**Background**

A maker of lifting aids supplies factories that assemble electric motors. There, heavy rotor blanks are picked off stands, turned until their axis is upright and lowered into housings. A crane is slow at this and lets the work swing. The factories need a pneumatic balance manipulator: a hand-guided arm on a floor column that carries the weight with compressed air and holds the work in a tilting gripper. We expect to build 60 a year. It is a mid-priced machine: cost counts, but after safety and easy handling.

**Goals**

- Payload 250 kg, not counting the gripper.
- Reach of at least 1.8 m from the column's centre to the gripper's upright axis, at every height.
- With the work's axis upright, its lower face can be set anywhere from 0.5 to 1.5 m above the floor.
- Tilt through 90° under full payload.
- Turn by hand through at least 270°, both about the column and about the gripper's upright axis.
- Lift at 0.2 m/s; guide the load up or down with no more than 100 N.
- Grip with a margin of two against slipping. Today's blank is cast iron, 356 mm across, 160 mm long, bored 115 mm, about 100 kg, and is held on its outside.
- On a stop or an air failure, the load neither falls nor drifts. The grip can't open while the load hangs.

**Constraints**

- Dry air at 6 bar (5 to 7), at most 1,400 Nl/min, from a 1/2 inch coupler. No electric supply.
- Concrete floor; footing within 0.9 x 0.9 m.
- Nothing above 4.2 m, where a crane passes.
- With the arm pointing forward, nothing reaches more than 0.9 m behind the column's centre, where there is a gangway.
- Indoors, two shifts, about 30 lifts an hour.
- Wearing parts in standard sizes.

The designer's answer:

**The worst load is a tilted one**

The gripper holds the work's centre 388 mm from the tilt axis, so work that is tilted until its axis is upright can stand 2.6 m from the column. That gives 250 x 9.81 x 2.6 = 6.4 kN·m. Arm and gripper, estimated at 250 kg centred 2.1 m out, add 5.2 kN·m. I size column, base and slew bearing for 12 kN·m.

**Air instead of iron**

Payload, elbow, forearm and gripper make 500 kg at the end of a 1,450 mm arm. A counterweight 575 mm behind the pivot would need 500 x 1,450 / 575 = 1,260 kg, and would have to change with every load. An air cylinder changes its force by pressure. I keep only ten steel plates, 92 kg, on the tail; they roughly cancel the bars' own weight.

At the lowest pose, 22° down, the load asks 500 x 9.81 x 1.45 x cos 22° = 6.6 kN·m. The cylinder's lever there is 264 mm, so it must push 25 kN. A 250 mm bore would need 5.1 bar, more than the weakest supply. A 320 mm bore needs 3.1 bar; a safety valve opens at 3.6 bar, which is 29 kN.

**Keeping the gripper upright**

A rope would be simpler than a rigid arm, but it can't hold work that hangs 388 mm off its line. A single beam would lean the gripper as it rises. Two parallel bars, pivoted 185 mm apart, keep the elbow head upright at every height. They are 200 x 100 x 4 hollow sections in S355. With the forearm folded sideways, the lower bar may see 4.1 kN·m of twist: 4.1 kN·m / (2 x 188 cm² x 4 mm) = 27 MPa in a closed section. Where its side doublers end, it bends at 4.9 kN x 1.06 m / 82 cm³ = 63 MPa.

Each pivot has two sealed roller bearings on a 40 mm pin. Spacer sleeves slide in the forks, so the bearing stack is clamped whatever the fork's width.

The bars swing from -22° to +32°, which moves the load 1,450 x (sin 22° + sin 32°) = 1,312 mm.

**Pressure that follows the arm**

At the lowest pose the cylinder's lever is 264 mm and the load's 1,344 mm; at the highest they are 360 and 1,230 mm. The balancing pressure falls by a third, so a fixed setting would be right at one height only. A cam on the lower bar presses a roller regulator, which trims the pressure to suit. One ratio relay scales it for the empty gripper, another for the work. A volume booster senses the cylinder itself, so that hose losses don't reach the operator's hand.

**Column, base and rings**

A 245 x 6 pipe has a section modulus of 263 cm³: 12 kN·m gives 46 MPa, and about 60 MPa beside the hand hole, before the notch is counted. Eight M20 anchors on a 720 mm square put about 8 kN on a corner anchor.

Two plain bearings far apart in the column would need a long turned spindle. A crossed-roller ring takes the tilting moment in 56 mm of height. Its inner screws are the harder loaded: 4 x 12 kN·m / (12 x 195 mm) = 20.5 kN on the hardest-pulled M12. A smaller ring serves the elbow. The life of both rings is still to be confirmed.

**Stops and brakes**

The column's air hose would wind up if the arm turned freely, so a pin and two polyurethane buffers end the slew at 330°. The elbow turns 288° and the swivel 300°. An arm thrown at the slew stop at 1 m/s may load the pin with an estimated 28 kN; that needs a test, and the buffer must then be renewed. It bends the 18 mm pin at 28 kN x 17 mm / 573 mm³ = 830 MPa, but tempered 42CrMo4 yields at 750, so the pin must be thicker.

Spring-closed calipers grip a disc at slew and elbow. At a friction of 0.4 the slew brake gives 2 x 0.4 x 4.6 kN x 191 mm = 700 N·m; the elbow's, at 171 mm, gives 630 N·m and has less to hold. A column 1° out of plumb asks 12 kN·m x sin 1° = 210 N·m.

**Tilting and gripping at 10 bar**

Tilted to 90°, payload and tong ask about 1.08 kN·m. The 125 mm tilt cylinder has a lever of 153 mm there, so 6 bar would give only 1.13 kN·m. A pressure booster and a 5 l reservoir feed the tool at 10 bar, which gives 1.88 kN·m. The alternative, a bigger cylinder, would add weight at the end of the arm.

Two 80 mm cylinders close each jaw with 830 N·m. The jaws press the work up against a rest: 830 N·m / 208 mm = 4.0 kN at each jaw and 2 x 4.0 x sin 37° = 4.8 kN at the rest, 12.8 kN in all. With its axis upright, the work hangs by friction alone, so 250 kg with a margin of two needs a coefficient of 2 x 2.45 / 12.8 = 0.38. Rubber linings give that only on dry work.

**Making sixty a year**

Sixty machines don't pay for casting patterns. Plates are laser-cut, thick blocks flame-cut, and pipe and hollow section sawn; most are welded in jigs. Welding distorts, so the ring seats are machined afterwards and the welded forks are bored or reamed in line. Hinge pins are turned and ground from 42CrMo4. Boxes are folded from 2 mm sheet. Cylinders, bearings, calipers, valves, buffers and buttons are bought; the tool's cylinders follow ISO 15552.

Wearing parts must come in standard sizes. The linings are cut from 10 mm rubber sheet, and the jaws' are bent round their shoes. Bronze washers that fill the gaps beside the tilt knuckle would have to be made to size. Instead, a stock thrust washer, 38 x 62 x 1.5 mm, lies in each side of the knuckle and runs on a 3.3 mm steel ring, which hardly wears. The lift cylinder is a special one, but is ordered with stock seals.

**Hoses and lost air**

One 26 mm conduit runs under the lower bar and along the forearm, with slack loops at elbow and swivel. The swivel's loop has 700 mm between its clips.

A normally shut valve in the lift cylinder's port locks the air in if supply, trim or hose fails. The booster's sense tube has a port without such a valve. The red knob's 1.5 mm bleed lowers the arm at 14 mm/s, so a torn sense tube, with its 0.5 mm orifice, would let it sink at 14 / 9 = 1.6 mm/s. Check valves hold tilt and jaws. Gripping takes both hands, and the jaws open only after the cylinder's pressure shows that something else bears the work.

**Assembly and service**

The column is jacked plumb on four screws and grouted. The welded head follows with its ring, then cheeks, bars, lift cylinder and tail weights. Elbow, forearm, swivel, post and tong come next, and boxes and lines last. For service, a lockable valve vents the supply and the reservoir. A red knob lowers the arm onto its bumper, and bleed screws empty the tool's cylinders.

**Check against the brief**

- Payload: not shown. Without the swivel brake and the stronger grip it asks 3.1 bar at the lowest pose, on an estimated weight of arm and gripper, which must be weighed. The ratio relay ends at 0.8 x 4 bar = 3.2 bar, which leaves only about 15 kg for both, so lift, column and slew bearing must be recalculated with their weight. At 5 bar supply, line losses may slow a full lift from the bottom; to be tested.
- Reach: met, 2,045 mm at the top and 2,159 mm at the bottom.
- Setting height: met, 444 to 1,755 mm. The crank hangs 67 mm lower on the post's far side, so the stand must end short of it. Work can't be taken from a floor pallet with its axis upright. With its axis level, it touches the floor just before the lower stop.
- Tilt: met, 90° with 1.88 kN·m against 1.08, without the stronger grip; its weight has to be added.
- Turning: met, 330° and 300°.
- Speed: designed for 0.30 m/s with the bars level and 0.26 at the top; to be tested.
- Hand force: to be tested. 100 N equals only 0.04 to 0.06 bar in the cylinder.
- Grip: to be tested at 250 kg. The valves let work be lifted from 9 bar, where jaws and rest press with 0.9 x 12.8 = 11.5 kN; that needs a friction of 2 x 2.45 / 11.5 = 0.43 and so dry work. At a friction of 0.2 the limit is 117 kg, which still covers today's blank. Oily work of 250 kg would slip, on a margin of 0.2 x 11.5 / 2.45 = 0.94, so the jaws must press 250 / 117 = 2.1 times as hard. Cylinders, jaws, pins and frame must then be recalculated, and the weight they add.
- Stop and air failure: missed at the swivel, which has no brake, to save weight and a hose; the gripper can still turn there. A third spring-closed brake must hold it; its torque has to be worked out, and its weight counts at the arm's end. Springs hold slew and elbow. Locked-in air holds lift, tilt and jaws; how slowly it leaks is to be tested. With a torn sense tube the lift misses too, until a normally shut valve guards that port.
- Grip locked under load: provided for; to be tested.
- Air: about 1,250 Nl/min at full speed, an estimate to be tested. Nothing is electric.
- Footing: met, 800 mm square.
- Height: met, 3,718 mm.
- Behind the column: met, 0.77 m.
- Two-shift life: to be tested. Slewing reverses the column's stress, so fatigue at its welds and hand hole has to be worked out first, as has the bearings' life.
- Standard wearing parts: met for pivot and swivel bearings, bushes, thrust washers, linings, tool cylinders and seals. To be confirmed for the slewing rings, the stop buffers, the brake pads and the lift cylinder's bronze rod bush. The lift cylinder itself is made to size, but takes stock seals for its 320 mm bore and 63 mm rod; their friction has to be tested.
- Cost: not costed.

**Open points**

The model that follows doesn't have the swivel brake, the stronger grip, the sense port's valve and the thicker stop pin yet. There is no release without them.

design.py (build123d, millimetres) builds the pieces and their assembly, and ends with product, the parts list, where each made piece names the folder of its shop programs. Its other words: bodies: what moves as one, the first standing still; joins: how the copies of a body hold; joints: a tree, each at 0 in the pose drawn; stops: copies that meet at the end of a range; loops: pins that close a linkage; followers: pushed along until they touch; cables: drawn only; order: each copy with the way it comes from, and how far; show: about six seconds of the product at work; stands: false if it is held, hung or bolted down; mounted: what a wall, door or bench holds; carries: the load of its use; yearly: how many are made in a year; spec: the ratings, loads, sizes and flows of such a product; drives: what moves each axis; tools: tool points with their payload. Part 1 of 5:

FILE: design.py
"""Column-mounted pneumatic balance manipulator, 250 kg, with a tilting two-jaw tong."""
from collections import defaultdict, namedtuple
from contextlib import contextmanager
from functools import cache
from math import acos, asin, atan2, cos, degrees, hypot, pi, radians, sin, sqrt, tan

from build123d import *


UP, DOWN = (0, 0, 1), (0, 0, -1)
ON_FLOOR = (Align.CENTER, Align.CENTER, Align.MIN)
HANGING = (Align.CENTER, Align.CENTER, Align.MAX)
THREAD_PITCH = {4: 0.7, 5: 0.8, 6: 1, 8: 1.25, 10: 1.5, 12: 1.75, 16: 2, 20: 2.5, 24: 3}
PLAY, PILOT_PLAY = 0.04, 0.2  # they come off the pins, and off the flanges' pilots
BEARING_PRESS, BUSH_PRESS, SQUEEZE = 0.04, 0.04, 0.5  # a bearing's seat is P7; bushes and seals are drawn as they are before fitting
LINE_BAR, TOOL_BAR = 6, 10  # the shop's air, and the tool's behind its pressure booster
LINE_LEAST, RELEASE_BAR = 3.2, 3  # the line monitor opens, and the brakes are free, below what the line keeps while the arm rises
LEAD_IN = 0.5

# kind: "cut" by the laser, "drill", "ream", "bore", "mill", "seat" (milled to fit), "tap" (through) or "blind" (tapped to depth)
Hole = namedtuple("Hole", "kind d at along depth")


def holes(kind, d, points, z, depth, along=DOWN):
    """Like holes; a point of two numbers lies at the height z."""
    return [Hole(kind, d, (*p, z)[:3], along, depth) for p in points]


def through(kind, d, points, thickness):
    return holes(kind, d, points, thickness, thickness)


def polar(r, angle):
    return r * cos(radians(angle)), r * sin(radians(angle))


def turned_by(point, angle):
    x, y = point
    return x * cos(radians(angle)) - y * sin(radians(angle)), x * sin(radians(angle)) + y * cos(radians(angle))


def circle_of(pcd, count, first=0):
    return [polar(pcd / 2, first + 360 * k / count) for k in range(count)]


def grid(xs, ys):
    return [(x, y) for x in xs for y in ys]


def both(v):
    return -v, v


PIVOT_Z, BAR_PITCH, BAR_LENGTH = 2675, 185, 1450  # lower pivot over the floor; the parallelogram's sides
NOSE, FOREARM, TILT_Z = 80, 735, -1580  # elbow axis before the pins; elbow to swivel; tilt axis under the lower elbow pin
BASE_TURN, LIFT, ELBOW, SWIVEL = 15, 11, 7, 32
LIFT_RANGE, SLEW_SWING, ELBOW_SWING, SWIVEL_SWING, TILT_SWING = (-22, 32), 165, 144, 150, 90
JAW_RANGE = (-18, 26)  # shut past the work, and open

# ---- Base and column
BASE_SIDE, BASE_T, BASE_CORNER, BASE_DRAIN, ANCHOR_AT = 800, 20, 30, 220, 360
ANCHORS = [p for p in grid((-ANCHOR_AT, 0, ANCHOR_AT), (-ANCHOR_AT, 0, ANCHOR_AT)) if p != (0, 0)]
LEVELLING_SCREWS = grid(both(ANCHOR_AT), both(270))  # they jack the column plumb before the base is grouted
BASE_HOLES = through("cut", 24, ANCHORS, BASE_T) + through("cut", BASE_DRAIN, [(0, 0)], BASE_T) + through("tap", 16, LEVELLING_SCREWS, BASE_T)
PIPE_D, PIPE_WALL = 245, 6
PIPE_R = PIPE_D / 2
GUSSET_T, GUSSET_H, GUSSET_TOP, GUSSET_OUT, GUSSET_TOE, GUSSET_SNIPE = 6, 365, 205, 480, 45, 110
DISC_T, SLEW_DISC_Z, SLEW_DISC_D = 9, 1437, 400  # both discs are ground flat
COLUMN_FLANGE_T, COLUMN_FLANGE_BORE, PILOT_DEPTH = 18, 220, 3.5
COLUMN_LENGTH = SLEW_DISC_Z - COLUMN_FLANGE_T - BASE_T
EYE_Z, HOOK_Z, EYE_BAR, CORD_D = 660, 385, 39.5, 6  # a lanyard parks the tool
HAND_HOLE, HAND_HOLE_AT, HAND_HOLE_Z = 64, 45, 1360  # the slew turns each inner screw of its ring over this hole
NAME_PLATE_T, NAME_PLATE_H, NAME_PLATE_ARC, NAME_PLATE_Z, NAME_PLATE_EDGE = 1, 146, (-128, -58), 1295, (4, 9)  # its screws lie so many degrees and mm from the edges
NAME_PLATE_SWEEP = NAME_PLATE_ARC[1] - NAME_PLATE_ARC[0]
NAME_PLATE_SCREWS = grid((NAME_PLATE_EDGE[0], NAME_PLATE_SWEEP - NAME_PLATE_EDGE[0]), both(NAME_PLATE_H / 2 - NAME_PLATE_EDGE[1]))


def in_pipe(kind, d, angle, z, depth=PIPE_WALL + 1):
    return [Hole(kind, d, (*polar(PIPE_R, angle), z), (*polar(-1, angle), 0), depth)]


def in_roll(kind, d, points, outside, r, depth, inward=True):
    """Radial holes at (angle, across) of a rolled strip, from its face of radius r."""
    return [Hole(kind, d, (r * sin(radians(a)), y, outside - r * cos(radians(a))), tuple(v if inward else -v for v in (-sin(radians(a)), 0, cos(radians(a)))), depth) for a, y in points]


NAME_PLATE_HOLES = in_roll("cut", 4.5, NAME_PLATE_SCREWS, PIPE_R + NAME_PLATE_T, PIPE_R + NAME_PLATE_T, 2 * NAME_PLATE_T)
NAME_PLATE_THREADS = [hole for a, z in NAME_PLATE_SCREWS for hole in in_pipe("tap", 4, NAME_PLATE_ARC[0] + a, NAME_PLATE_Z + z - BASE_T)]
COLUMN_HOLES = in_pipe("tap", 10, 180, EYE_Z - BASE_T) + in_pipe("mill", HAND_HOLE, HAND_HOLE_AT, HAND_HOLE_Z - BASE_T, 2 * PIPE_WALL) + NAME_PLATE_THREADS

# ---- Slewing rings: crossed rollers
Ring = namedtuple("Ring", "od bore race height pilot outer_pcd inner_pcd count plug_at")
SLEW_RING = Ring(324, 160, 240, 52, 260, 295, 195, 12, 232)
ELBOW_RING = Ring(275, 110, 190, 50, 210, 242, 145, 8, 150)
RING_STEP, RING_PROUD, RING_SINK, RING_ROLLER = 2, 6, 13, 14
SLEW_BOLTS = circle_of(SLEW_RING.outer_pcd, SLEW_RING.count)
ELBOW_BOLTS = circle_of(ELBOW_RING.outer_pcd, ELBOW_RING.count)

# ---- End stops of slew, elbow and swivel: a wedge with two polyurethane buffers meets a pin or a block
Buffer = namedtuple("Buffer", "d h stud stud_length")
Wedge = namedtuple("Wedge", "spread back ends buffer_at")  # its faces lie so far back from two radii, and reach from end to end along them
ARM_BUFFER, SWIVEL_BUFFER = Buffer(30, 30, 8, 6), Buffer(25, 20, 6, 6)
STOP_PIN_D, SLEW_STOP_R, ELBOW_STOP_R, BUFFER_OFF = 18, 172, 164, ARM_BUFFER.d / 2 + 2  # the last is from a disc to its buffers' axes
# The slew's pin is pressed through the disc, and its foot stands in a fork of the column flange, which keeps it from tipping
SLEW_PIN_H, SLEW_PIN_PRESS, FORK_SLOT, FORK = 25, 0.04, STOP_PIN_D + 0.1, [(150, 40), (179, 26)]
SLEW_PIN_LENGTH, FORK_ROOT = SLEW_PIN_H + DISC_T + COLUMN_FLANGE_T, SLEW_STOP_R - STOP_PIN_D / 2 - 0.5


def on_wedge(wedge, along, side):
    x, y = turned_by((along, -wedge.back), wedge.spread)
    return x, side * y


def wedge_corners(wedge):
    return [on_wedge(wedge, along, side) for along, side in zip(wedge.ends + wedge.ends[::-1], (-1, -1, 1, 1))]


def buffer_holes(wedge, buffer, z):
    return [Hole("blind", buffer.stud, (*on_wedge(wedge, wedge.buffer_at, s), z), (*polar(1, s * (wedge.spread - 90)), 0), buffer.stud_length + 2) for s in both(1)]


COLUMN_FLANGE_HOLES = (through("drill", 13.5, SLEW_BOLTS, COLUMN_FLANGE_T) + through("cut", COLUMN_FLANGE_BORE, [(0, 0)], COLUMN_FLANGE_T)
                       + holes("seat", SLEW_RING.pilot, [(0, 0)], COLUMN_FLANGE_T, PILOT_DEPTH))
SLEW_DISC_HOLES = through("drill", 13.5, SLEW_BOLTS, DISC_T) + through("seat", SLEW_RING.pilot, [(0, 0)], DISC_T) + through("ream", STOP_PIN_D, [(-SLEW_STOP_R, 0)], DISC_T)

# ---- Brake calipers: x runs outward from the disc's rim, the cylinder hangs toward -z
CALIPER_HALF, CALIPER_IN, CALIPER_JAW, CALIPER_OUT, CALIPER_TOP, CALIPER_LOW = 30, -20, -17, 24, 17, -62  # the slew's stop pin passes inside the jaws
CALIPER_FOOT, CARRIER_X, CARRIER_Z, GUIDE_D, GUIDES = 50, (-20, 32), (-56, -31), 8, grid([14], both(40))
CALIPER_SCREWS, BRAKE_SCREWS = [(-9, -48), (13, -42)], grid([11], both(24))
PAD_AT, PAD, PAD_T, PAD_GAP, BRAKE_SIDE, BRAKE_LENGTH = -9, (15, 52), 3, 0.5, 64, 52
BRAKE_CLAMP = 4600  # N from the unit's springs: 700 N m at the slew, 630 at the elbow
BRACKET_T = 12

# ---- Turning head
SLEW_RING_Z = SLEW_DISC_Z + DISC_T
HEAD_PLATE_Z = SLEW_RING_Z + SLEW_RING.height + RING_PROUD - RING_STEP
HEAD_PLATE_T, HEAD_PLATE_R, HEAD_NOSE, HEAD_NOSE_HALF, HEAD_TAIL, HEAD_SLOT, HEAD_PLATE_BORE = 25, 135, -362, 66, 190, 150, 160
HEAD_TUBE_Z = HEAD_PLATE_Z + HEAD_PLATE_T
PRONG_SCREWS, PRONG_IN = (140, 178), BRAKE_SIDE / 2 + 2
STOP_LUG_AT, STOP_LUG_H, EAR = 65, 50, (238, 32)  # the slew's wedge is welded under an ear of the plate
SLEW_WEDGE = Wedge(180 - SLEW_SWING, STOP_PIN_D / 2 + ARM_BUFFER.h, (161, 225), 178)
STOP_LUG_HOLES = buffer_holes(SLEW_WEDGE, ARM_BUFFER, SLEW_RING_Z + BUFFER_OFF - HEAD_PLATE_Z + STOP_LUG_H)
FIXTURE_HOLE, HEAD_PLATE_FIXING = 9, [(-335, 0), (-150, 0), (135, 0)]  # they hold the welded head on the mill
HEAD_PLATE_HOLES = (through("drill", FIXTURE_HOLE, HEAD_PLATE_FIXING, HEAD_PLATE_T)
                    + through("tap", 12, circle_of(SLEW_RING.inner_pcd, SLEW_RING.count), HEAD_PLATE_T) + through("cut", HEAD_PLATE_BORE, [(0, 0)], HEAD_PLATE_T)
                    + holes("seat", SLEW_RING.race - 2, [(0, 0)], HEAD_PLATE_T, RING_STEP)
                    + [Hole("tap" if x > HEAD_SLOT else "blind", 10, (x, s * CALIPER_FOOT, HEAD_PLATE_T / 2), (0, -s, 0), CALIPER_FOOT - PRONG_IN)
                       for x in PRONG_SCREWS for s in both(1)])
CLIP_SCREW, HEAD_CLIPS = 4, [(-90, 2410), (0, 2380)]  # angle and height
HEAD_TUBE_HOLES = [hole for angle, z in HEAD_CLIPS for hole in in_pipe("tap", CLIP_SCREW, angle, z - HEAD_TUBE_Z)]
SLEW_BRACKET_SCREWS = {10: [(x, HEAD_PLATE_Z + HEAD_PLATE_T / 2 - SLEW_DISC_Z - DISC_T / 2) for x in PRONG_SCREWS],
                       8: [(SLEW_DISC_D / 2 + x, -z) for x, z in CALIPER_SCREWS]}
SLEW_BRACKET = [(127, 59, 4), (160, 59, 6), (178, 31, 6), (226, 31, 6), (226, 58, 6), (195, 86, 6), (127, 86, 4)]
SLEW_BRACKET_HOLES = [hole for d, points in SLEW_BRACKET_SCREWS.items() for hole in through("drill", d + 1, points, BRACKET_T)]
FOOT_PIN = (-322, 1585)  # the lift cylinder's foot
FOOT_RIB_T, FOOT_RIB_Y, FOOT_RIB_R, FOOT_RIB_H = 20, 39, 34, 78
FOOT_RIB_HOLES = through("bore", 44, [(FOOT_PIN[0], FOOT_PIN[1] - HEAD_TUBE_Z)], FOOT_RIB_T)
# One diaphragm backs the head tube's wall where the ribs end, and one the column's where the gussets end; each is dressed to its pipe's bore
DIAPHRAGM_T, DIAPHRAGM_BORE = 8, 80
DIAPHRAGM_HOLES = through("cut", DIAPHRAGM_BORE, [(0, 0)], DIAPHRAGM_T)
BLOCK_Z, BLOCK_T, BLOCK_SIDE, BLOCK_LEDGE, BLOCK_BORE = 2440, 70, 260, 10, 190  # the ledge covers the tube, and leaves land for its weld
BLOCK_MIDDLE, CHEEK_FOOT = (BLOCK_LEDGE + BLOCK_T) / 2, BLOCK_Z + BLOCK_LEDGE + 1
CHEEK_T, CHEEK_Y, CHEEK_TOP, CHEEK_CORNER = 15, 110, 335, 25
CHEEK_SCREWS, CHEEK_DOWELS, CHEEK_SEAT = both(80), both(104), BLOCK_Z + BLOCK_MIDDLE - PIVOT_Z
TIE_RODS, TIE_ROD_D = [(-50, 315), (50, 315), (0, BAR_PITCH / 2)], 20
PIN_D, SLEEVE_SEAT = 40, 50  # sleeves slide in the forks, so that a stack is clamped whatever the gap
BLOCK_HOLES = (through("cut", BLOCK_BORE, [(0, 0)], BLOCK_T)
               + [Hole("blind", 16, (x, s * CHEEK_Y, BLOCK_MIDDLE), (0, -s, 0), 30) for x in CHEEK_SCREWS for s in both(1)]
               + [Hole("ream", 16, (x, s * CHEEK_Y, BLOCK_MIDDLE), (0, -s, 0), 22) for x in CHEEK_DOWELS for s in both(1)])
CHEEK_HOLES = (through("bore", SLEEVE_SEAT, [(0, 0), (0, BAR_PITCH)], CHEEK_T) + through("cut", 17.5, grid(CHEEK_SCREWS, [CHEEK_SEAT]), CHEEK_T)
               + through("bore", 16, grid(CHEEK_DOWELS, [CHEEK_SEAT]), CHEEK_T) + through("drill", 9, TIE_RODS, CHEEK_T))
CHEEK_RIB_T, CHEEK_RIB_X, CHEEK_RIB_LENGTH, CHEEK_RIB_HIGH, CHEEK_RIB_LOW = 8, 56, 520, 32, 8

# ---- Parallelogram: 200 x 100 hollow section
BAR_W, BAR_H, BAR_WALL, BAR_R, BAR_END, TAIL = 200, 100, 4, 8, 55, 740
BOSS_D, BOSS_HALF = 85, 106
ROLLER_OD, ROLLER_W = 68, 38  # sealed full-complement roller bearing NNF 5008
ROLLER_SEAT = ROLLER_OD - BEARING_PRESS  # one bore right through the boss seats both bearings; each is pressed up to a circlip
CIRCLIP_T, CIRCLIP_GROOVE, CIRCLIP_SLOT, CIRCLIP_BACK, CIRCLIP_LUG, CIRCLIP_HOLE, CIRCLIP_GAP = 2.5, 71, 2.65, 6.1, 7.8, 3, 9  # DIN 472 68 x 2.5
CIRCLIP_Z = BOSS_HALF - ROLLER_W - CIRCLIP_T
WEIGHT_AT, WEIGHT_SIDE, WEIGHT_T, WEIGHT_COUNT, WEIGHT_STUD, SLEEVE_D = 575, 280, 15, 5, 133, 25
WEIGHT_HOLES = through("cut", 18, grid(both(WEIGHT_STUD), [0]), WEIGHT_T)
BAR_CLIPS = (-1080, -855, -625)


def across_bar(d, xs):
    return [Hole("mill", d, (x, s * BAR_W / 2, 0), (0, -s, 0), BAR_WALL + 3) for x in xs for s in both(1)]


UPPER_BAR_HOLES = across_bar(BOSS_D + 0.2, (0, -BAR_LENGTH))
LOWER_BAR_HOLES = (UPPER_BAR_HOLES + across_bar(SLEEVE_D + 0.2, [WEIGHT_AT + x for x in both(WEIGHT_STUD)])
                   + holes("tap", CLIP_SCREW, grid(BAR_CLIPS, [0]), -BAR_H / 2, BAR_WALL, UP))
BAR_CAP_T = 3
BAR_CAP_HOLES = through("cut", 6, [(0, 0)], BAR_CAP_T)  # vent
DOUBLER_T, DOUBLER, DOUBLER_BEVEL = 5, (-390, 115), 4  # the bevel is the groove for the boss's weld
DOUBLER_HOLES = through("bore", BOSS_D + 0.2, [(0, 0)], DOUBLER_T)
ROD_PIN, ROD_PAD_LENGTH, ROD_PAD_T = (-350, -125), 160, 10
ROD_LUG_T, ROD_LUG_Y, ROD_LUG_TOP, ROD_LUG_TIP, ROD_LUG_BELOW = 20, 40, 58, 30, 45
ROD_LUG_HOLES = through("bore", SLEEVE_SEAT, [(0, 0)], ROD_LUG_T)

# ---- Elbow head; heights count from its lower pin
ELBOW_FRONT, ELBOW_REAR, ELBOW_TOP, ELBOW_LOW, ELBOW_SNIPE = -135, 62, 275, -126, 12
ELBOW_SIDE_T, ELBOW_FRONT_T, ELBOW_LID_T, ELBOW_FLANGE_T, ELBOW_FLANGE_BORE, ELBOW_DISC_D = 12, 5, 4, 18, 80, 360
ELBOW_Y = CHEEK_Y + CHEEK_T - ELBOW_SIDE_T
ELBOW_KEY_WAY = 20  # the elbow turns each inner screw of its ring under this hole
ELBOW_SIDE_HOLES = through("bore", SLEEVE_SEAT, [(0, 0), (0, BAR_PITCH)], ELBOW_SIDE_T)
ELBOW_FLANGE_HOLES = (through("tap", 12, ELBOW_BOLTS, ELBOW_FLANGE_T) + through("cut", ELBOW_FLANGE_BORE, [(0, 0)], ELBOW_FLANGE_T)
                      + through("cut", ELBOW_KEY_WAY, [(-ELBOW_RING.inner_pcd / 2, 0)], ELBOW_FLANGE_T) + holes("seat", ELBOW_RING.pilot, [(0, 0)], ELBOW_FLANGE_T, PILOT_DEPTH))
STOP_PIN_H, STOP_SCREW, STOP_SLEEVE_D, STOP_SINK = 29, 10, 24, 3  # the pin's screw clamps a sleeve under the disc, in a recess that takes the knock
ELBOW_DISC_HOLES = (through("drill", 13.5, ELBOW_BOLTS, DISC_T) + through("seat", ELBOW_RING.pilot, [(0, 0)], DISC_T)
                    + holes("drill", STOP_SLEEVE_D, [(-ELBOW_STOP_R, 0)], DISC_T, STOP_SINK) + through("drill", STOP_SCREW + 0.5, [(-ELBOW_STOP_R, 0)], DISC_T))
ELBOW_RING_Z = ELBOW_LOW - ELBOW_FLANGE_T - DISC_T

# ---- Forearm: 100 x 100 hollow section
TUBE, TUBE_WALL, TUBE_R = 100, 5, 8
HUB_D, HUB_T, HUB_PILOT, HUB_BORE = 180, 22, 4, 80
HUB_Z = ELBOW_RING_Z - ELBOW_RING.height - RING_PROUD - HUB_T
HUB_HOLES = through("tap", 12, circle_of(ELBOW_RING.inner_pcd, ELBOW_RING.count, 22.5), HUB_T)
ROOT, ROOT_TOP_T, ROOT_T = (-170, 90), 12, 6
FORE_Z = HUB_Z - ROOT_TOP_T - TUBE / 2
KNEE, KNEE_PLATE_T, KNEE_PLATE_BACK, KNEE_PLATE_DOWN = 80, 6, 198, 150  # the knee is two 45 degree mitres
FORE_CLIPS = (-510, -236, 27)
KEY_WAY, KEY_WAY_D = polar(ELBOW_RING.outer_pcd / 2, 180 - ELBOW), 22  # access to the ring's screws
NUT_PLATE, NUT_PLATE_AT, NUT_PLATE_SCREWS = (64, 30, 10), (56, -266), grid(both(20), [0])  # inside the tube
NUT_PLATE_HOLES = through("tap", 8, NUT_PLATE_SCREWS, NUT_PLATE[2])
ROOT_SCREWS = [(NUT_PLATE_AT[0] + x, NUT_PLATE_AT[1]) for x, _ in NUT_PLATE_SCREWS]
FORE_TUBE_HOLES = (holes("tap", CLIP_SCREW, grid(FORE_CLIPS[:2], [0]), -TUBE / 2, TUBE_WALL, UP)
                   + holes("drill", KEY_WAY_D, [KEY_WAY], -TUBE / 2, TUBE_WALL, UP) + holes("drill", KEY_WAY_D, [KEY_WAY], TUBE / 2, TUBE_WALL)
                   + [Hole("drill", 9, (x, s * TUBE / 2, z - FORE_Z), (0, -s, 0), TUBE_WALL) for x, z in ROOT_SCREWS for s in both(1)])
ROOT_TOP_HOLES = through("cut", KEY_WAY_D, [KEY_WAY], ROOT_TOP_T) + through("cut", 12, [(0, 0)], ROOT_TOP_T)
ROOT_BOTTOM_HOLES = through("cut", KEY_WAY_D, [KEY_WAY], ROOT_T) + through("tap", CLIP_SCREW, [(FORE_CLIPS[2], 0)], ROOT_T)
ELBOW_BRACKET_SCREWS = ROOT_SCREWS + [(ELBOW_DISC_D / 2 + x, ELBOW_RING_Z + DISC_T / 2 + z) for x, z in CALIPER_SCREWS]
ELBOW_BRACKET = [(22, -284, 6), (104, -284, 15), (156, -248, 20), (206, -222, 10), (206, -178, 6), (161, -178, 6), (161, -211, 3), (105, -211, 8), (84, -242, 15), (22, -248, 6)]
ELBOW_BRACKET_HOLES = through("drill", 9, ELBOW_BRACKET_SCREWS, BRACKET_T)
# The elbow's wedge stands between ring and caliper, on a foot that is welded to the forearm's root; neither touches the brake
ELBOW_LUG_SPREAD, ELBOW_LUG_H, ELBOW_LUG_Z, ELBOW_LUG_GAP = 15, 50, -207, 3.5
ELBOW_WEDGE = Wedge(ELBOW_LUG_SPREAD, STOP_SLEEVE_D / 2 + ARM_BUFFER.h - ELBOW_STOP_R * sin(radians(ELBOW_SWING + ELBOW_LUG_SPREAD)), (136, 167), 155)
ELBOW_LUG_HOLES = buffer_holes(ELBOW_WEDGE, ARM_BUFFER, ELBOW_RING_Z - BUFFER_OFF - ELBOW_LUG_Z)
ELBOW_FOOT, ELBOW_FOOT_T = [(ROOT[1] + ROOT_T, 42), (120, 47), (157, 47), (157, 35), (135, 35, 3)], 50  # one half; its horns stand beside the brake cylinder
ELBOW_FOOT_HOLES = through("drill", KEY_WAY_D, [turned_by(KEY_WAY, 180)], ELBOW_FOOT_T)

# ---- Tool swivel: two taper roller bearings 32012
SWIVEL_Z, FLANGE_D, FLANGE_T, FLANGE_PCD, FLANGE_BORE, FLANGE_PILOT = -527, 190, 15, 165, 50, 3
HOUSING_D, HOUSING_LENGTH, HOUSING_WAIST, HOUSING_FLAT = 114, 143, 84, 53
TAPER_BORE, TAPER_OD, TAPER_T, TAPER_CUP, UPPER_SEAT, LOWER_SEAT = 60, 95, 23, 17.5, -48, -105
TAPER_SEAT = TAPER_OD - BEARING_PRESS
SEAL_D, SEAL_W, LOCKNUT_D, LOCKNUT_T, TAB_WASHER_T, TAB_W, TAB_DEPTH = 75, 10, 80, 11, 1.5, 8, 4
SPINDLE_TOP, SPINDLE_RELIEF, SPINDLE_FLANGE_Z, SPINDLE_FLANGE_T, SPINDLE_RECESS = -8, (-27, -31), -145, 15, 70
UPPER_BOLTS, LOWER_BOLTS = circle_of(FLANGE_PCD, 12), circle_of(FLANGE_PCD, 8, 22.5)
SWIVEL_BLOCK, SWIVEL_BLOCK_R, SWIVEL_BLOCK_AT, SWIVEL_BLOCK_Z, SWIVEL_BLOCK_SCREWS, SWIVEL_BLOCK_SINK = (24, 56, 32), 4, 180, -94, (-3, 17), 17.5
SWIVEL_POCKET = (SWIVEL_BLOCK[0] + 0.1, SWIVEL_BLOCK[1] + 0.1, SWIVEL_BLOCK_R)  # its walls take the knock, so that the block's screws only clamp
SWIVEL_WEDGE, SWIVEL_BUFFER_Z = Wedge(180 - SWIVEL_SWING, SWIVEL_BLOCK[0] / 2 + SWIVEL_BUFFER.h, (59, 88), 75), -109
SWIVEL_LUG_H, SWIVEL_FOOT, SWIVEL_FOOT_T = 50, (60, 42), 12  # the wedge's foot is dowelled to the spindle's flange, and is the nut of two of its screws
SWIVEL_DOWEL, SWIVEL_DOWELS, SWIVEL_LUG_SCREWS = (8, 24), grid([70], both(17)), [LOWER_BOLTS[0], LOWER_BOLTS[-1]]
SWIVEL_BUFFER_HOLES = buffer_holes(SWIVEL_WEDGE, SWIVEL_BUFFER, SWIVEL_BUFFER_Z - SPINDLE_FLANGE_Z)
SWIVEL_FOOT_HOLES = holes("tap", 10, SWIVEL_LUG_SCREWS, 0, SWIVEL_FOOT_T, UP) + holes("ream", SWIVEL_DOWEL[0], SWIVEL_DOWELS, 0, SWIVEL_FOOT_T, UP)
FORE_FLANGE_HOLES = holes("drill", 11, UPPER_BOLTS, FLANGE_T, FLANGE_T)
POST_FLANGE_HOLES = holes("drill", 11, LOWER_BOLTS, FLANGE_T, FLANGE_T)
HOUSING_CLIP_Z, HOUSING_CLIP_AT = -60, -110
HOUSING_HOLES = (holes("drill", 11, circle_of(FLANGE_PCD, 12, -SWIVEL_BLOCK_AT), 0, FLANGE_T)
                 + holes("tap", 10, [(HOUSING_FLAT, 0, SWIVEL_BLOCK_Z + z) for z in SWIVEL_BLOCK_SCREWS], 0, HOUSING_FLAT - HOUSING_WAIST / 2 + 1, (-1, 0, 0))
                 + holes("blind", CLIP_SCREW, [polar(HOUSING_D / 2, HOUSING_CLIP_AT)], HOUSING_CLIP_Z, 7, (*polar(-1, HOUSING_CLIP_AT), 0))
                 + holes("tap", 6, [(-HOUSING_D / 2, 0, HOUSING_CLIP_Z)], 0, (HOUSING_D - HOUSING_WAIST) / 2 + 1, (1, 0, 0)))
SPINDLE_HOLES = holes("drill", 11, LOWER_BOLTS, SPINDLE_FLANGE_Z, SPINDLE_FLANGE_T) + holes("ream", SWIVEL_DOWEL[0], SWIVEL_DOWELS, SPINDLE_FLANGE_Z, SPINDLE_FLANGE_T)
SWIVEL_BLOCK_HOLES = (holes("drill", 17, grid([0], SWIVEL_BLOCK_SCREWS), SWIVEL_BLOCK[2], SWIVEL_BLOCK_SINK)
                      + through("drill", 10.5, grid([0], SWIVEL_BLOCK_SCREWS), SWIVEL_BLOCK[2]))

# ---- Post and tilt
POST_TOP = SWIVEL_Z + SPINDLE_FLANGE_Z - SPINDLE_FLANGE_T - FLANGE_T
KNUCKLE_H, TILT_PIN_D, CRANK_PIN_D = 60, 35, 30
KNUCKLE_SPOT, KNUCKLE_SPOT_DEPTH = 62.3, 1  # flat seats for the thrust washers
KNUCKLE_HALF = TUBE / 2 - KNUCKLE_SPOT_DEPTH
KNUCKLE_SPOTS = holes("mill", KNUCKLE_SPOT, [(0, 0)], TUBE, KNUCKLE_SPOT_DEPTH) + holes("mill", KNUCKLE_SPOT, [(0, 0)], 0, KNUCKLE_SPOT_DEPTH, UP)
KNUCKLE_HOLES = holes("bore", 39, [(0, 0)], TUBE - KNUCKLE_SPOT_DEPTH, 2 * KNUCKLE_HALF)
TRUNNION, CRANK = (-145, -978), (-130, 155)  # the crank counts from the tilt axis
TRUNNION_PAD, TRUNNION_PLATE_T, TRUNNION_NOSE = (84, 100, 30), 15, 35  # the pads are faced to 160 over both after welding, for the ISO 15552 trunnion MT4
TRUNNION_SCREWS = grid(both(22), (-32, 0, 32))
TRUNNION_DOWEL, TRUNNION_DOWELS = (12, 30), grid([0], both(34))
TRUNNION_PAD_HOLES = through("tap", 8, TRUNNION_SCREWS, TRUNNION_PAD[2]) + through("ream", TRUNNION_DOWEL[0], TRUNNION_DOWELS, TRUNNION_PAD[2])
TRUNNION_PLATE_HOLES = (through("drill", 9, TRUNNION_SCREWS, TRUNNION_PLATE_T) + through("bore", 28, [(TRUNNION[0], 0)], TRUNNION_PLATE_T)
                        + through("ream", TRUNNION_DOWEL[0], TRUNNION_DOWELS, TRUNNION_PLATE_T))
HANDLE_D, HANDLE_WALL, HANDLE_Z, HANDLE_SLOPE, HANDLE_BEND = 28, 2.5, -1362, 34, 56
HANDLE = [(0, 100), (145, 283), (535, 283)]  # corners of one half, down its slope and across
HANDLE_PAD, HANDLE_SLOT, HANDLE_STRIP = (84, 84, 27), 19, (84, 26, 10)  # two tapped strips on the post carry the pad
HANDLE_SCREW_Y, HANDLE_SCREW_Z = both(32), both(28)
HANDLE_SCREWS = grid(HANDLE_SCREW_Y, HANDLE_SCREW_Z)
HANDLE_STRIP_HOLES = through("tap", 8, grid(HANDLE_SCREW_Y, [0]), HANDLE_STRIP[2])
HANDLE_PAD_HOLES = through("drill", 9, HANDLE_SCREWS, HANDLE_PAD[2])

# ---- Sheet boxes: width, length, depth, width of the return lips
SHEET_T, SHEET_R, SHEET_GAP = 2, 2, 0.5
Tray = namedtuple("Tray", "w h d lip")
CABINET, DOOR, TOOL_BOX, BUTTON_BOX = Tray(300, 400, 178, 18), Tray(300, 400, 22, 0), Tray(140, 280, 98, 18), Tray(105, 250, 78, 18)
CABINET_AT, TOOL_BOX_AT, BUTTON_BOX_AT = (28, -145, 1925), (25, -1172), (405, 173.5, 17)
SADDLE_T, SADDLE_HALF, SADDLE_REACH, SADDLE_SCREWS, SADDLE_AT = 20, 95, 92, both(72), both(150)  # behind the cabinet
SADDLE_HOLES = holes("blind", 8, [(x, CABINET_AT[1], SADDLE_T / 2) for x in SADDLE_SCREWS], 0, 16, (0, 1, 0))
CABINET_SCREWS = grid([x - CABINET_AT[0] for x in SADDLE_SCREWS], SADDLE_AT)
CABINET_TOP_GLANDS, CABINET_LOW_GLANDS = [(-70, 60), (5, 85)], [(-105, 85), (-90, 140)]  # across, and out from the back
FILTER_AT, FILTER_SCREWS, HINGES, HINGE_SCREWS, LOCK_AT = (10, 115), both(30), both(150), grid(both(12), both(12)), 115
CONDUIT_D, GLAND_LARGE, GLAND_SMALL, CLINCH_HOLE = 26, 32, 25, 5.4
CABINET_FEED = (100, 150)  # the reservoir's tube leaves through the back
SHUT_OFF_AT, SHUT_OFF_KNOB, SHUT_OFF_SCREWS = (-168, 107), (30, 26), both(26)  # the shut-off valve's knob stands out of the right wall
TANK_D, TANK_LENGTH, TANK_AT, TANK_Z, TANK_FOOT = 120, 480, 40, 1910, (170, 30, 4)  # it hangs on two more saddles behind the tube


def in_end(tray, kind, d, side, points):
    return [Hole(kind, d, (x, side * tray.h / 2, z), (0, -side, 0), SHEET_T) for x, z in points]


def in_side(tray, kind, d, side, points):
    return [Hole(kind, d, (side * tray.w / 2, y, z), (-side, 0, 0), SHEET_T) for y, z in points]


def lid_screws(tray):
    return grid(both(tray.w / 2 - 11.5), both(tray.h / 2 - 14))


CABINET_HOLES = (through("cut", 9, CABINET_SCREWS, SHEET_T) + in_end(CABINET, "cut", GLAND_LARGE + 0.5, 1, CABINET_TOP_GLANDS)
                 + in_end(CABINET, "cut", GLAND_SMALL + 0.5, -1, CABINET_LOW_GLANDS)
                 + through("cut", GLAND_SMALL + 0.5, [CABINET_FEED], SHEET_T)
                 + in_side(CABINET, "cut", SHUT_OFF_KNOB[0] + 2, 1, [SHUT_OFF_AT]) + in_side(CABINET, "cut", 4.5, 1, [(SHUT_OFF_AT[0], SHUT_OFF_AT[1] + z) for z in SHUT_OFF_SCREWS])
                 + in_side(CABINET, "drill", CLINCH_HOLE, -1, [(FILTER_AT[0], FILTER_AT[1] + z) for z in FILTER_SCREWS])
                 + in_side(CABINET, "drill", CLINCH_HOLE, -1, [(y + dy, CABINET.d + dz) for y in HINGES for dy, dz in HINGE_SCREWS if dz < 0]))
DOOR_HOLES = (through("cut", 19.4, [(LOCK_AT, 0)], SHEET_T)
              + in_side(DOOR, "drill", CLINCH_HOLE, -1, [(y + dy, DOOR.d - dz) for y in HINGES for dy, dz in HINGE_SCREWS if dz > 0]))
TOOL_BOX_SCREWS, TOOL_BOX_GLANDS = grid((-40, 8), both(108)), [(-32, 72), (22, 72)]
TOOL_LOW_GLANDS = grid((-42, 0, 42), [72])
TOOL_BOX_HOLES = (through("cut", 5.5, TOOL_BOX_SCREWS, SHEET_T) + in_end(TOOL_BOX, "cut", GLAND_SMALL + 0.5, -1, TOOL_LOW_GLANDS)
                  + in_end(TOOL_BOX, "cut", GLAND_SMALL + 0.5, 1, TOOL_BOX_GLANDS[:1]) + in_end(TOOL_BOX, "cut", GLAND_LARGE + 0.5, 1, TOOL_BOX_GLANDS[1:])
                  + holes("drill", CLINCH_HOLE, lid_screws(TOOL_BOX), TOOL_BOX.d, SHEET_T))
TOOL_LID_HOLES = through("cut", 4.5, lid_screws(TOOL_BOX), SHEET_T)
BUTTON_GLAND = (0, 27)
BUTTON_BOX_HOLES = in_end(BUTTON_BOX, "cut", GLAND_SMALL + 0.5, 1, [BUTTON_GLAND]) + holes("drill", CLINCH_HOLE, lid_screws(BUTTON_BOX), BUTTON_BOX.d, SHEET_T)
BUTTONS = [(0, -82 + 44 * k) for k in range(5)]  # 22.3 holes to IEC 60947-5-1
LEFT_LID_HOLES = through("cut", 4.5, lid_screws(BUTTON_BOX), SHEET_T) + through("cut", 22.3, BUTTONS, SHEET_T)
RIGHT_LID_HOLES = LEFT_LID_HOLES[:-1]
STUB_D, STUB_WALL, STUB_AT = 22, 2, (294, 516)
STUB_ENDS = (BUTTON_BOX_AT[1] + BUTTON_BOX.w / 2 - HANDLE[2][1], -9.5)
POST_CLIP_Z = -880
POST_HOLES = (holes("tap", 5, [(TOOL_BOX_AT[0] + x, -TUBE / 2, TOOL_BOX_AT[1] + y) for x, y in TOOL_BOX_SCREWS], 0, TUBE_WALL, (0, 1, 0))
              + holes("tap", CLIP_SCREW, [(TUBE / 2, 0, POST_CLIP_Z)], 0, TUBE_WALL, (-1, 0, 0)))

# ---- Valves on their plates: body's width, length and height, and its ports (x, y, tube)
Valve = namedtuple("Valve", "w h d ports")
RELAY = Valve(70, 50, 45, {"in": (-27, -12, 6), "out": (27, -12, 6), "signal": (-27, 12, 4)})
BOOSTER = Valve(80, 70, 50, {"in": (28, -18, 12), "out": (-28, -18, 12), "pilot": (0, 26, 6), "sense": (-28, 14, 4)})
SELECTOR = Valve(72, 30, 34, {"empty": (-27, 7, 6), "out": (-9, 7, 6), "loaded": (9, 7, 6), "load": (27, 7, 4),
                              "landed": (-27, -7, 4), "set-down": (-9, -7, 4), "limit": (9, -7, 4), "lower": (27, -7, 4)})
BRAKE_VALVE = Valve(72, 26, 34, {"elbow": (-27, 0, 6), "slew": (-9, 0, 6), "pilot": (9, 0, 4), "in": (27, 0, 6)})
RELEASE_VALVE = Valve(72, 36, 34, {"empty": (4, 9, 6), "empty on": (27, 9, 6), "sense": (-27, -9, 4), "in": (4, -9, 4), "out": (-27, 9, 4), "reset": (27, -9, 4)})
SET_DOWN_VALVE = Valve(70, 40, 42, {"in": (22, 0, 12), "out": (-22, 0, 12), "pilot": (0, 10, 4)})
SHUT_OFF_VALVE = Valve(70, 40, 40, {"in": (-22, 0, 12), "store": (0, 0, 6), "out": (22, 0, 12)})
MONITOR = Valve(72, 36, 34, {"line": (27, 9, 4), "loaded": (9, 9, 4), "trim": (-9, 9, 4), "empty": (-27, 9, 4),
                             "booster": (28, -9, 4), "run": (14, -9, 4), "sense": (0, -9, 4), "pilot": (-14, -9, 4), "release": (-28, -9, 4)})
INTENSIFIER = Valve(130, 50, 70, {"in": (50, 0, 8), "out": (-50, 0, 8), "dump": (-50, -15, 6)})
SUPPLY_BLOCK = Valve(130, 24, 24, {"in": (-55, 0, 12), "brakes": (-36, 0, 6), "monitor": (-20, 0, 4), "booster": (32, 0, 12), "tool": (55, 0, 8)})
STORE_BLOCK = Valve(72, 30, 24, {"tank": (26, 0, 12), "in": (-6, 0, 8), "island": (9, 0, 8), "trim": (-19, 7, 6), "loaded": (-19, -7, 6), "empty": (-30, 0, 6)})
JAW_BLOCK = Valve(100, 24, 24, {name: (-42 + 14 * k, 0, 4 if name == "tap" else 6)
                                for k, name in enumerate(("front shut", "front open", "rear shut", "rear open", "tap", "open", "shut"))})
ISLAND = Valve(72, 170, 22, {"tilt 1": (-28, 70, 8), "tilt 2": (-14, 70, 8), "in": (26, 70, 8), "unlock 1": (-28, 56, 4), "unlock 2": (-18, 48, 4),
                             "lower": (-6, 48, 4), "landed": (3, 48, 4), "load": (12, 48, 4), "run": (21, 48, 4), "free": (30, 48, 4), "gripped": (0, -44, 4),
                             **{f"right {k}": (-30 + 9 * (k % 2), -20 - 12 * (k // 2), 4) for k in range(5)},
                             **{f"left {k}": (30 - 9 * (k % 2), -20 - 12 * (k // 2), 4) for k in range(6)},
                             "right shut": (-6, -58, 6), "right open": (-6, -72, 6), "left shut": (6, -58, 6), "left open": (6, -72, 6)})
VALVE_EAR, VALVE_FOOT, PORT_H, PLATE_T, STANDOFF = 7, 4, 9, 4, 8
CABINET_VALVES = {"empty": ("Ratio relay", RELAY, (-80, 100)), "loaded": ("Ratio relay", RELAY, (46, 100)),
                  "release": ("Release valve", RELEASE_VALVE, (-78, 54)), "selector": ("Selector valve", SELECTOR, (52, 54)),
                  "brakes": ("Brake valve", BRAKE_VALVE, (-80, 18)), "supply": ("Supply manifold", SUPPLY_BLOCK, (48, 18)),
                  "set-down": ("Set-down valve", SET_DOWN_VALVE, (-56, -40)), "booster": ("Volume booster", BOOSTER, (66, -36)),
                  "monitor": ("Line monitor", MONITOR, (-80, -86)), "store": ("Store manifold", STORE_BLOCK, (-80, -124)),
                  "intensifier": ("Pressure booster", INTENSIFIER, (48, -114))}
TOOL_VALVES = {"island": ("Valve island", ISLAND, (0, 0))}


def valve_screws(valve, at=(0, 0)):
    return [(at[0] + x, at[1]) for x in both(valve.w / 2 + VALVE_EAR)]


CABINET_PLATE, TOOL_PLATE = (256, 340), (100, 236)
CABINET_PLATE_HOLES = (through("cut", 9, CABINET_SCREWS, PLATE_T) + through("cut", GLAND_SMALL + 1, [CABINET_FEED], PLATE_T)
                       + through("tap", 4, [p for _, valve, at in CABINET_VALVES.values() for p in valve_screws(valve, at)], PLATE_T))
TOOL_PLATE_HOLES = (through("cut", 5.5, TOOL_BOX_SCREWS, PLATE_T)
                    + through("tap", 4, [p for _, valve, at in TOOL_VALVES.values() for p in valve_screws(valve, at)], PLATE_T))

# ---- Tong; across and up from the tilt axis
LUG_T, LUG_Y, LUG_NOSE, LUG_BACK, LUG_FOOT = 15, 55, 45, 50, (-22, 72)
CRANK_SEAT = 38  # of the sliding spacers
LUG_HOLES = through("bore", TILT_PIN_D, [(0, 0)], LUG_T) + through("bore", CRANK_SEAT, [CRANK], LUG_T)
WEB_X, WEB_Z, WEB_T = -100, (60, 116), 10
DECK_Z, DECK_T, DECK_HALF, MANIFOLD_AT = -70, 15, 165, 112
FRAME_T, FRAME_X, FRAME_LOW, FRAME_CROTCH, FRAME_EYE = 15, 69, -165, 146, 30
GROMMET_AT, GROMMET_D = (42, -86), 16
DECK_HOLES = (through("tap", 4, [p for y in both(MANIFOLD_AT) for p in valve_screws(JAW_BLOCK, (0, y))], DECK_T)
              + through("cut", GROMMET_D, [GROMMET_AT], DECK_T))
JAW_PIVOT, JAW_LEVER, JAW_TRUNNION, JAW_PIN_D = (280, -338), (98, -14), (244, -67), 20
JAW_CYLINDERS_X = (-36, 116)  # an ISO 15552 trunnion MT4 of this bore is 110 wide, and 150 over its pins
JAW_LEAN = degrees(atan2(JAW_PIVOT[0] + JAW_LEVER[0] - JAW_TRUNNION[0], JAW_TRUNNION[1] - JAW_PIVOT[1] - JAW_LEVER[1]))
MOUNT_T, MOUNT_HALF, MOUNT_X, FOOT_H, FOOT_T, FOOT_EAR, FOOT_OFF, FOOT_SCREWS = 10, 56, (-108, 188), 56, 15, 16, 63, both(43)
MOUNT_HOLES = through("tap", 8, grid([x + dx for x in JAW_CYLINDERS_X for dx in both(FOOT_OFF)], FOOT_SCREWS), MOUNT_T)
FOOT_HOLES = through("ream", 23, [(0, FOOT_H)], FOOT_T) + holes("drill", 8.5, [(x, FOOT_EAR, FOOT_T / 2) for x in FOOT_SCREWS], 0, FOOT_EAR, (0, -1, 0))
SHIN_T, SHIN_LENGTH = 6, 115
FENDER, FENDER_Z, FENDER_SCREWS = (330, 100, 15), -118, grid(both(120), both(20))
FENDER_SLEEVE = (6.4, 8, FENDER[2])  # takes the screw's force
FENDER_HOLES = through("drill", 8.2, FENDER_SCREWS, FENDER[2])
FRAME_HOLES = (through("ream", JAW_PIN_D, grid(both(JAW_PIVOT[0]), [JAW_PIVOT[1]]), FRAME_T)
               + through("tap", 6, [(y, z + FENDER_Z) for y, z in FENDER_SCREWS], FRAME_T))
WORK_D, WORK_BORE, WORK_MOUTH, WORK_X, WORK_Z = 356, 115, (130, 30), (-108, 52), -388
SEAT_T, REST, LINING_T, REST_SCREWS = 10, (120, 150, 25), 10, grid(both(40), both(55))
SENSOR_THREAD, SENSOR_D, SENSOR_H = 12, 22, 32  # a plunger valve in the rest feels the work
SEAT_HOLES = through("tap", 8, REST_SCREWS, SEAT_T) + through("cut", SENSOR_D + 3, [(0, 0)], SEAT_T)
REST_SINK = 10
REST_HOLES = holes("drill", 14, REST_SCREWS, REST[2], REST_SINK) + through("drill", 9, REST_SCREWS, REST[2]) + through("tap", SENSOR_THREAD, [(0, 0)], REST[2])
JAW_T, JAW_X, JAW_HUB, JAW_EYE, JAW_THROAT = 15, 50, 28, 24, 12
JAW_BACK = [(14, -44), (-20, -122), (-84, -205)]  # the finger's outer arc; as it opens, its tip stays above the face that the work lies on
SHOE_R, SHOE_T, SHOE_ARC, TOUCH = 310, 10, (-40, -18), -37  # the lining meets the work 37 degrees under its centre
SHOE_SWEEP, LINING_SCREWS, LINING_SINK, SUNK_HEAD = SHOE_ARC[1] - SHOE_ARC[0], grid((4, 11, 18), both(55)), 2.5, 9  # brass screws, sunk under the rubber's face
SHOE_HOLES = in_roll("tap", 4, LINING_SCREWS, SHOE_R, SHOE_R - SHOE_T, SHOE_T, False)
JAW_LINING_HOLES = in_roll("drill", 4.5, LINING_SCREWS, SHOE_R - SHOE_T, SHOE_R - SHOE_T - LINING_T, LINING_T, False)
SHOE_CENTRE = tuple(a - b for a, b in zip((-JAW_PIVOT[0], WORK_Z - JAW_PIVOT[1]), polar(SHOE_R - SHOE_T - LINING_T - WORK_D / 2, TOUCH)))
JAW_HOLES = through("ream", 23, [(0, 0)], JAW_T) + through("ream", JAW_PIN_D, [JAW_LEVER], JAW_T)

# ---- Pins (diameter, length, screw, nip), their caps (diameter, screw) and sleeves (bore, outside, length)
Pin = namedtuple("Pin", "d length screw nip", defaults=[0])
Sleeve = namedtuple("Sleeve", "bore od length")
CLEVIS_HALF, CLEVIS_GAP, FLOAT, NIP = 110, 122, 0.4, 3  # the caps stand off a fork, which they mustn't pinch; a pin is shorter than a stack that it clamps
# A welded width strays by up to 2, so each has DIN 988 shims on both sides. They are chosen after painting, in steps of 0.1, and drawn at their mean thickness
PIN_SHIM, CRANK_SHIM, TILT_SHIM, JAW_SHIM = Sleeve(40.1, 49.8, 1.5), Sleeve(30.1, 42, 1.5), Sleeve(35.1, 45, 1), Sleeve(20.1, 28, 2)
ARM_PIN = Pin(PIN_D, 2 * (CHEEK_Y + CHEEK_T) + FLOAT - NIP, 10, NIP)
ROD_END_PIN = Pin(PIN_D, 2 * (ROD_LUG_Y + ROD_LUG_T) + FLOAT - NIP, 10, NIP)
CLEVIS_PIN = Pin(PIN_D, 2 * CLEVIS_HALF + FLOAT, 10)
TILT_PIN = Pin(TILT_PIN_D, 2 * (LUG_Y + LUG_T + TILT_SHIM.length) + FLOAT, 10)
CRANK_PIN = Pin(CRANK_PIN_D, 2 * (LUG_Y + LUG_T) + FLOAT - NIP, 10, NIP)
JAW_PIN = Pin(JAW_PIN_D, 2 * (FRAME_X + FRAME_T + JAW_SHIM.length) + FLOAT, 8)
CAP_T, PIN_THREAD = 5, 20
MAIN_CAP, ARM_CAP, TILT_CAP, JAW_CAP = (80, 10), (55, 10), (45, 10), (28, 8)

# ---- Air cylinders, those of tilt and jaws to ISO 15552: z runs from the pivot toward the rod end, the ports face -x
Jack = namedtuple("Jack", "bore side rod rear front boss thread pitch eye port")
Eye = namedtuple("Eye", "bore ball width head reach shank nut")
LIFT_JACK = Jack(320, 330, 63, (40, 115), (495, 545), (110, 105), 42, 3, Eye(40, 53, 28, 92, 142, 64, 21), 26.44)
TILT_JACK = Jack(125, 140, 32, (-228, -181), (200, 247), (60, 44), 27, 2, Eye(30, 50.8, 37, 70, 110, 40, 13), 20.96)
JAW_JACK = Jack(80, 94, 25, (-115, -81), (56, 90), (45, 32), 20, 1.5, Eye(20, 34.9, 25, 46, 77, 28, 10), 16.66)
TIE_D, TIE_AT, BARREL_WALL, BUMPER_T, CORNER_STEP = 24, 133, 5, 4, (40, 12)  # the corners of the lift cylinder's rear and front caps are stepped down
LEVER_X = (-JAW_X - JAW_T, JAW_CYLINDERS_X[1] + JAW_JACK.eye.width / 2)
LEVER_PIN = Pin(JAW_PIN_D, LEVER_X[1] - LEVER_X[0] - NIP, 8, NIP)
BEARING_SPACER, SPACER_COLLAR, SPACER_FUNNEL = Sleeve(41, 48, 2 * (BOSS_HALF - ROLLER_W)), (ROLLER_OD - 1, 24), 2  # the collar keeps it on centre until the pin comes
PIVOT_SLEEVE = Sleeve(PIN_D, SLEEVE_SEAT - PLAY, (ARM_PIN.length + NIP) / 2 - BOSS_HALF - PIN_SHIM.length)
ROD_SPACER = Sleeve(PIN_D, SLEEVE_SEAT - PLAY, (ROD_END_PIN.length + NIP - LIFT_JACK.eye.width) / 2 - PIN_SHIM.length)
CRANK_SPACER = Sleeve(CRANK_PIN_D, CRANK_SEAT - PLAY, (CRANK_PIN.length + NIP - TILT_JACK.eye.width) / 2 - CRANK_SHIM.length)
STOP_SLEEVE = Sleeve(STOP_SCREW + 0.5, STOP_SLEEVE_D - 0.1, 28)
TILT_WASHER = Sleeve(38, 62, 1.5)
TILT_RING = Sleeve(35.5, 64, LUG_Y - KNUCKLE_HALF - TILT_WASHER.length - TILT_SHIM.length - FLOAT / 2)  # the washer runs on it
JAW_WASHER = Sleeve(20.1, 36, 1.5)
JAW_SLEEVE = Sleeve(21, 32, 2 * JAW_X - 1)  # it only covers the pin, and enters the narrowest welded jaw
LEVER_SHIM = Sleeve(20.1, 28, JAW_CYLINDERS_X[0] + JAW_X - JAW_JACK.eye.width / 2)
LEVER_SLEEVE = Sleeve(21, 26, JAW_X - JAW_CYLINDERS_X[0] - JAW_JACK.eye.width / 2)
LEVER_SPACER = Sleeve(20.5, 26, JAW_CYLINDERS_X[1] - JAW_X - JAW_T - JAW_JACK.eye.width / 2)
CRUSH_SLEEVE = Sleeve(17, SLEEVE_D, BAR_W)


def lift_line(angle):
    """From the lift cylinder's foot to its rod pin, with the bars at that angle."""
    x, z = turned_by(ROD_PIN, -angle)
    return x - FOOT_PIN[0], z + PIVOT_Z - FOOT_PIN[1]


def tilt_line(angle):
    x, z = turned_by(CRANK, angle)
    return x - TRUNNION[0], z + TILT_Z - TRUNNION[1]


def jaw_line(angle):
    y, z = turned_by(JAW_LEVER, angle)
    return y + JAW_PIVOT[0] - JAW_TRUNNION[0], z + JAW_PIVOT[1] - JAW_TRUNNION[1]


# Pin to pin: drawn in, as it stands, and pushed out
SPANS = {LIFT_JACK: [hypot(*lift_line(a)) for a in (LIFT_RANGE[0], LIFT, LIFT_RANGE[1])],
         TILT_JACK: [hypot(*tilt_line(a)) for a in (0, 0, TILT_SWING)],
         JAW_JACK: [hypot(*jaw_line(a)) for a in (JAW_RANGE[1], 0, JAW_RANGE[0])]}


def lever_arm(line, angle):
    """A cylinder's lever about its joint."""
    return abs(hypot(*line(angle + 0.5)) - hypot(*line(angle - 0.5))) / radians(1)


# ---- Balance trim. The rod pin hangs under the bar, so the pressure that balances a load falls by a third from the lowest to the highest pose.
# A cam under the pivot presses a roller regulator by as much; it lies between the cheeks
CAM_R, CAM_T, CAM_Y, CAM_OVERRUN, CAM_TOP = 83, 12, -45, 4, -52  # the radius is that of the roller's centre
CAM_SCREWS, CAM_DOWELS, CAM_DOWEL = grid((-16, 6), [-62]), grid((-32, 22), [-62]), (6, 20)
CAM_HOLES = through("drill", 6.6, CAM_SCREWS, CAM_T) + through("ream", CAM_DOWEL[0], CAM_DOWELS, CAM_T)
CAM_SEAT, CAM_SEAT_T = (-42, 32, -72, -BAR_H / 2), 12  # its holes are jigged from the pivot's bore
CAM_SEAT_HOLES = through("tap", 6, CAM_SCREWS, CAM_SEAT_T) + through("ream", CAM_DOWEL[0], CAM_DOWELS, CAM_SEAT_T)
TRIM_BAR, TRIM_ZERO, TRIM_RATE, TRIM_STROKE = 4, 2.6, 0.08, 19  # bar in the lowest pose, and with the roller right out; bar a millimetre
TRIM_BRACKET, TRIM_BRACKET_T = (-124, 124, -108, -10), 5
TRIM_SEAT = BLOCK_Z + BLOCK_T + TRIM_BRACKET_T
TRIM_BODY, TRIM_H, TRIM_ROLLER, TRIM_STEM = (-20, 60, -20, 20), 44, 16, 12
TRIM_PORTS, TRIM_SCREWS = {"in": (8, 10, 6), "out": (-8, 10, 4)}, grid([45], both(27))  # ports: across, up, tube
# A limit valve beside it is pressed by the bar in the lowest pose
LIMIT_AT, LIMIT_BODY, LIMIT_H, LIMIT_STEM, LIMIT_PRESS, LIMIT_STROKE = (-100, -82), (-13, 13, -10, 10), 44, 8, 3, 5
LIMIT_PORTS, LIMIT_SCREWS = {"in": (-5, 10, 4), "out": (5, 10, 4)}, grid([0], both(17))
TRIM_BRACKET_HOLES = through("tap", 4, [(x, CAM_Y + y) for x, y in TRIM_SCREWS] + [(LIMIT_AT[0] + x, LIMIT_AT[1] + y) for x, y in LIMIT_SCREWS], TRIM_BRACKET_T)


def trim_depth(angle):
    """How far the roller is pressed in, with the bars at that angle."""
    now, lowest = (cos(radians(a)) / lever_arm(lift_line, a) for a in (angle, LIFT_RANGE[0]))
    return (TRIM_BAR * now / lowest - TRIM_ZERO) / TRIM_RATE


def cam_point(angle):
    """Where the roller touches the track, with the bars at that angle."""
    before, centre, after = (Vector(*polar(CAM_R + trim_depth(a), a - 90)) for a in (angle - 0.5, angle, angle + 0.5))
    return centre + Vector(0, 0, 1).cross((after - before).normalized()) * TRIM_ROLLER / 2


# ==== Features that many pieces share
def axis_plane(at, along):
    return Plane(origin=at, z_dir=along)


def sink(hole_list):
    """Takes the holes out of the part that is being built. A blind thread has its tap drill three pitches deeper; a fit has its lead-in."""
    tools = []
    for hole in hole_list:
        start = axis_plane(Vector(hole.at) - Vector(hole.along), hole.along)
        tools.append(Solid.make_cylinder(hole.d / 2, hole.depth + 1, start))
        if hole.kind == "blind":
            pitch = THREAD_PITCH[hole.d]
            tools[-1] = tools[-1].fuse(Solid.make_cylinder((hole.d - pitch) / 2, hole.depth + 1 + 3 * pitch, start))
        if hole.kind in ("ream", "bore", "seat"):
            tools[-1] = tools[-1].fuse(Solid.make_cone(hole.d / 2 + LEAD_IN + 1, hole.d / 2, LEAD_IN + 1, start))
    add(tools, mode=Mode.SUBTRACT)


def countersink(hole, mouth):
    """Of 90 degrees."""
    add(Solid.make_cone(mouth / 2 + 1, hole.d / 2, (mouth - hole.d) / 2 + 1, axis_plane(Vector(hole.at) - Vector(hole.along), hole.along)), mode=Mode.SUBTRACT)


def peg(d, at, along, length, mode=Mode.ADD):
    add(Solid.make_cylinder(d / 2, length, axis_plane(at, along)), mode=mode)


def outline(corners):
    """A polygon of (x, y) or (x, y, corner radius)."""
    face = Face(Wire.make_polygon([c[:2] for c in corners]))
    for corner in corners:
        if len(corner) > 2:
            face = face.fillet_2d(corner[2], [face.vertices().sort_by_distance((*corner[:2], 0))[0]])
    return face


def mirrored(half):
    """The corners of an outline that is symmetric about X, from those of its upper half."""
    return [(x, -y, *r) for x, y, *r in half] + half[::-1]


def belt(wheels):
    """The outline that a belt takes anticlockwise round circles (x, y, r); r = 0 is a corner."""
    runs = []
    for (x0, y0, r0), (x1, y1, r1) in zip(wheels, wheels[1:] + wheels[:1]):
        out = Vector(*polar(1, degrees(atan2(y1 - y0, x1 - x0) - acos((r0 - r1) / hypot(x1 - x0, y1 - y0)))))
        runs.append((Vector(x0, y0) + out * r0, Vector(x1, y1) + out * r1))
    edges = []
    for (start, end), (onward, _) in zip(runs, runs[1:] + runs[:1]):
        edges.append(Edge.make_line(start, end))
        if (onward - end).length > 1e-6:
            edges.append(Edge.make_tangent_arc(end, end - start, onward))
    return Face(Wire(edges))


def lathe(profile):
    """Revolves (r, z) or (r, z, chamfer) about Z."""
    points = []
    for before, corner, after in zip(profile[-1:] + profile, profile, profile[1:] + profile[:1]):
        here = Vector(*corner[:2])
        points += [here + (Vector(*p[:2]) - here).normalized() * corner[2] for p in (before, after)] if len(corner) > 2 else [here]
    revolve(Plane.XZ * Face(Wire.make_polygon(points)), Axis.Z)


def flat(face, thickness, hole_list=()):
    """A piece cut from plate, lying on z = 0."""
    with BuildPart() as plate:
        extrude(face, amount=thickness, dir=UP)
        if hole_list:
            sink(hole_list)
    return plate.part


def oblong(x0, x1, y0, y1, r=0):
    return outline([(*p, r) if r else p for p in ((x0, y0), (x1, y0), (x1, y1), (x0, y1))])


def centred(w, h, r=0):
    return oblong(-w / 2, w / 2, -h / 2, h / 2, r)


def disc(d):
    return Face(Wire.make_circle(d / 2))


def hollow_section(w, h, wall, r):
    return Face(centred(w, h, r).outer_wire(), [centred(w - 2 * wall, h - 2 * wall, r - wall).outer_wire()])


# ==== Base and column
def make_base_plate():
    with BuildPart() as plate:
        with BuildSketch():
            RectangleRounded(BASE_SIDE, BASE_SIDE, BASE_CORNER)
        extrude(amount=BASE_T)
        sink(BASE_HOLES)
    return plate.part


def make_column():
    with BuildPart() as column:
        Cylinder(PIPE_R, COLUMN_LENGTH, align=ON_FLOOR)
        Cylinder(PIPE_R - PIPE_WALL, COLUMN_LENGTH, align=ON_FLOOR, mode=Mode.SUBTRACT)
        sink(COLUMN_HOLES)
    return column.part


def rolled(r, thickness, width, angle, hole_list):
    """A strip that starts along +x and curls up round the outside radius r."""
    with BuildPart() as strip:
        revolve(Plane.YZ * oblong(-width / 2, width / 2, 0, thickness), Axis((0, 0, r), (0, -1, 0)), angle)
        sink([hole._replace(depth=hole.depth + 0.1) for hole in hole_list])
    return strip.part


def make_name_plate():
    return rolled(PIPE_R + NAME_PLATE_T, NAME_PLATE_T, NAME_PLATE_H, NAME_PLATE_SWEEP, NAME_PLATE_HOLES)
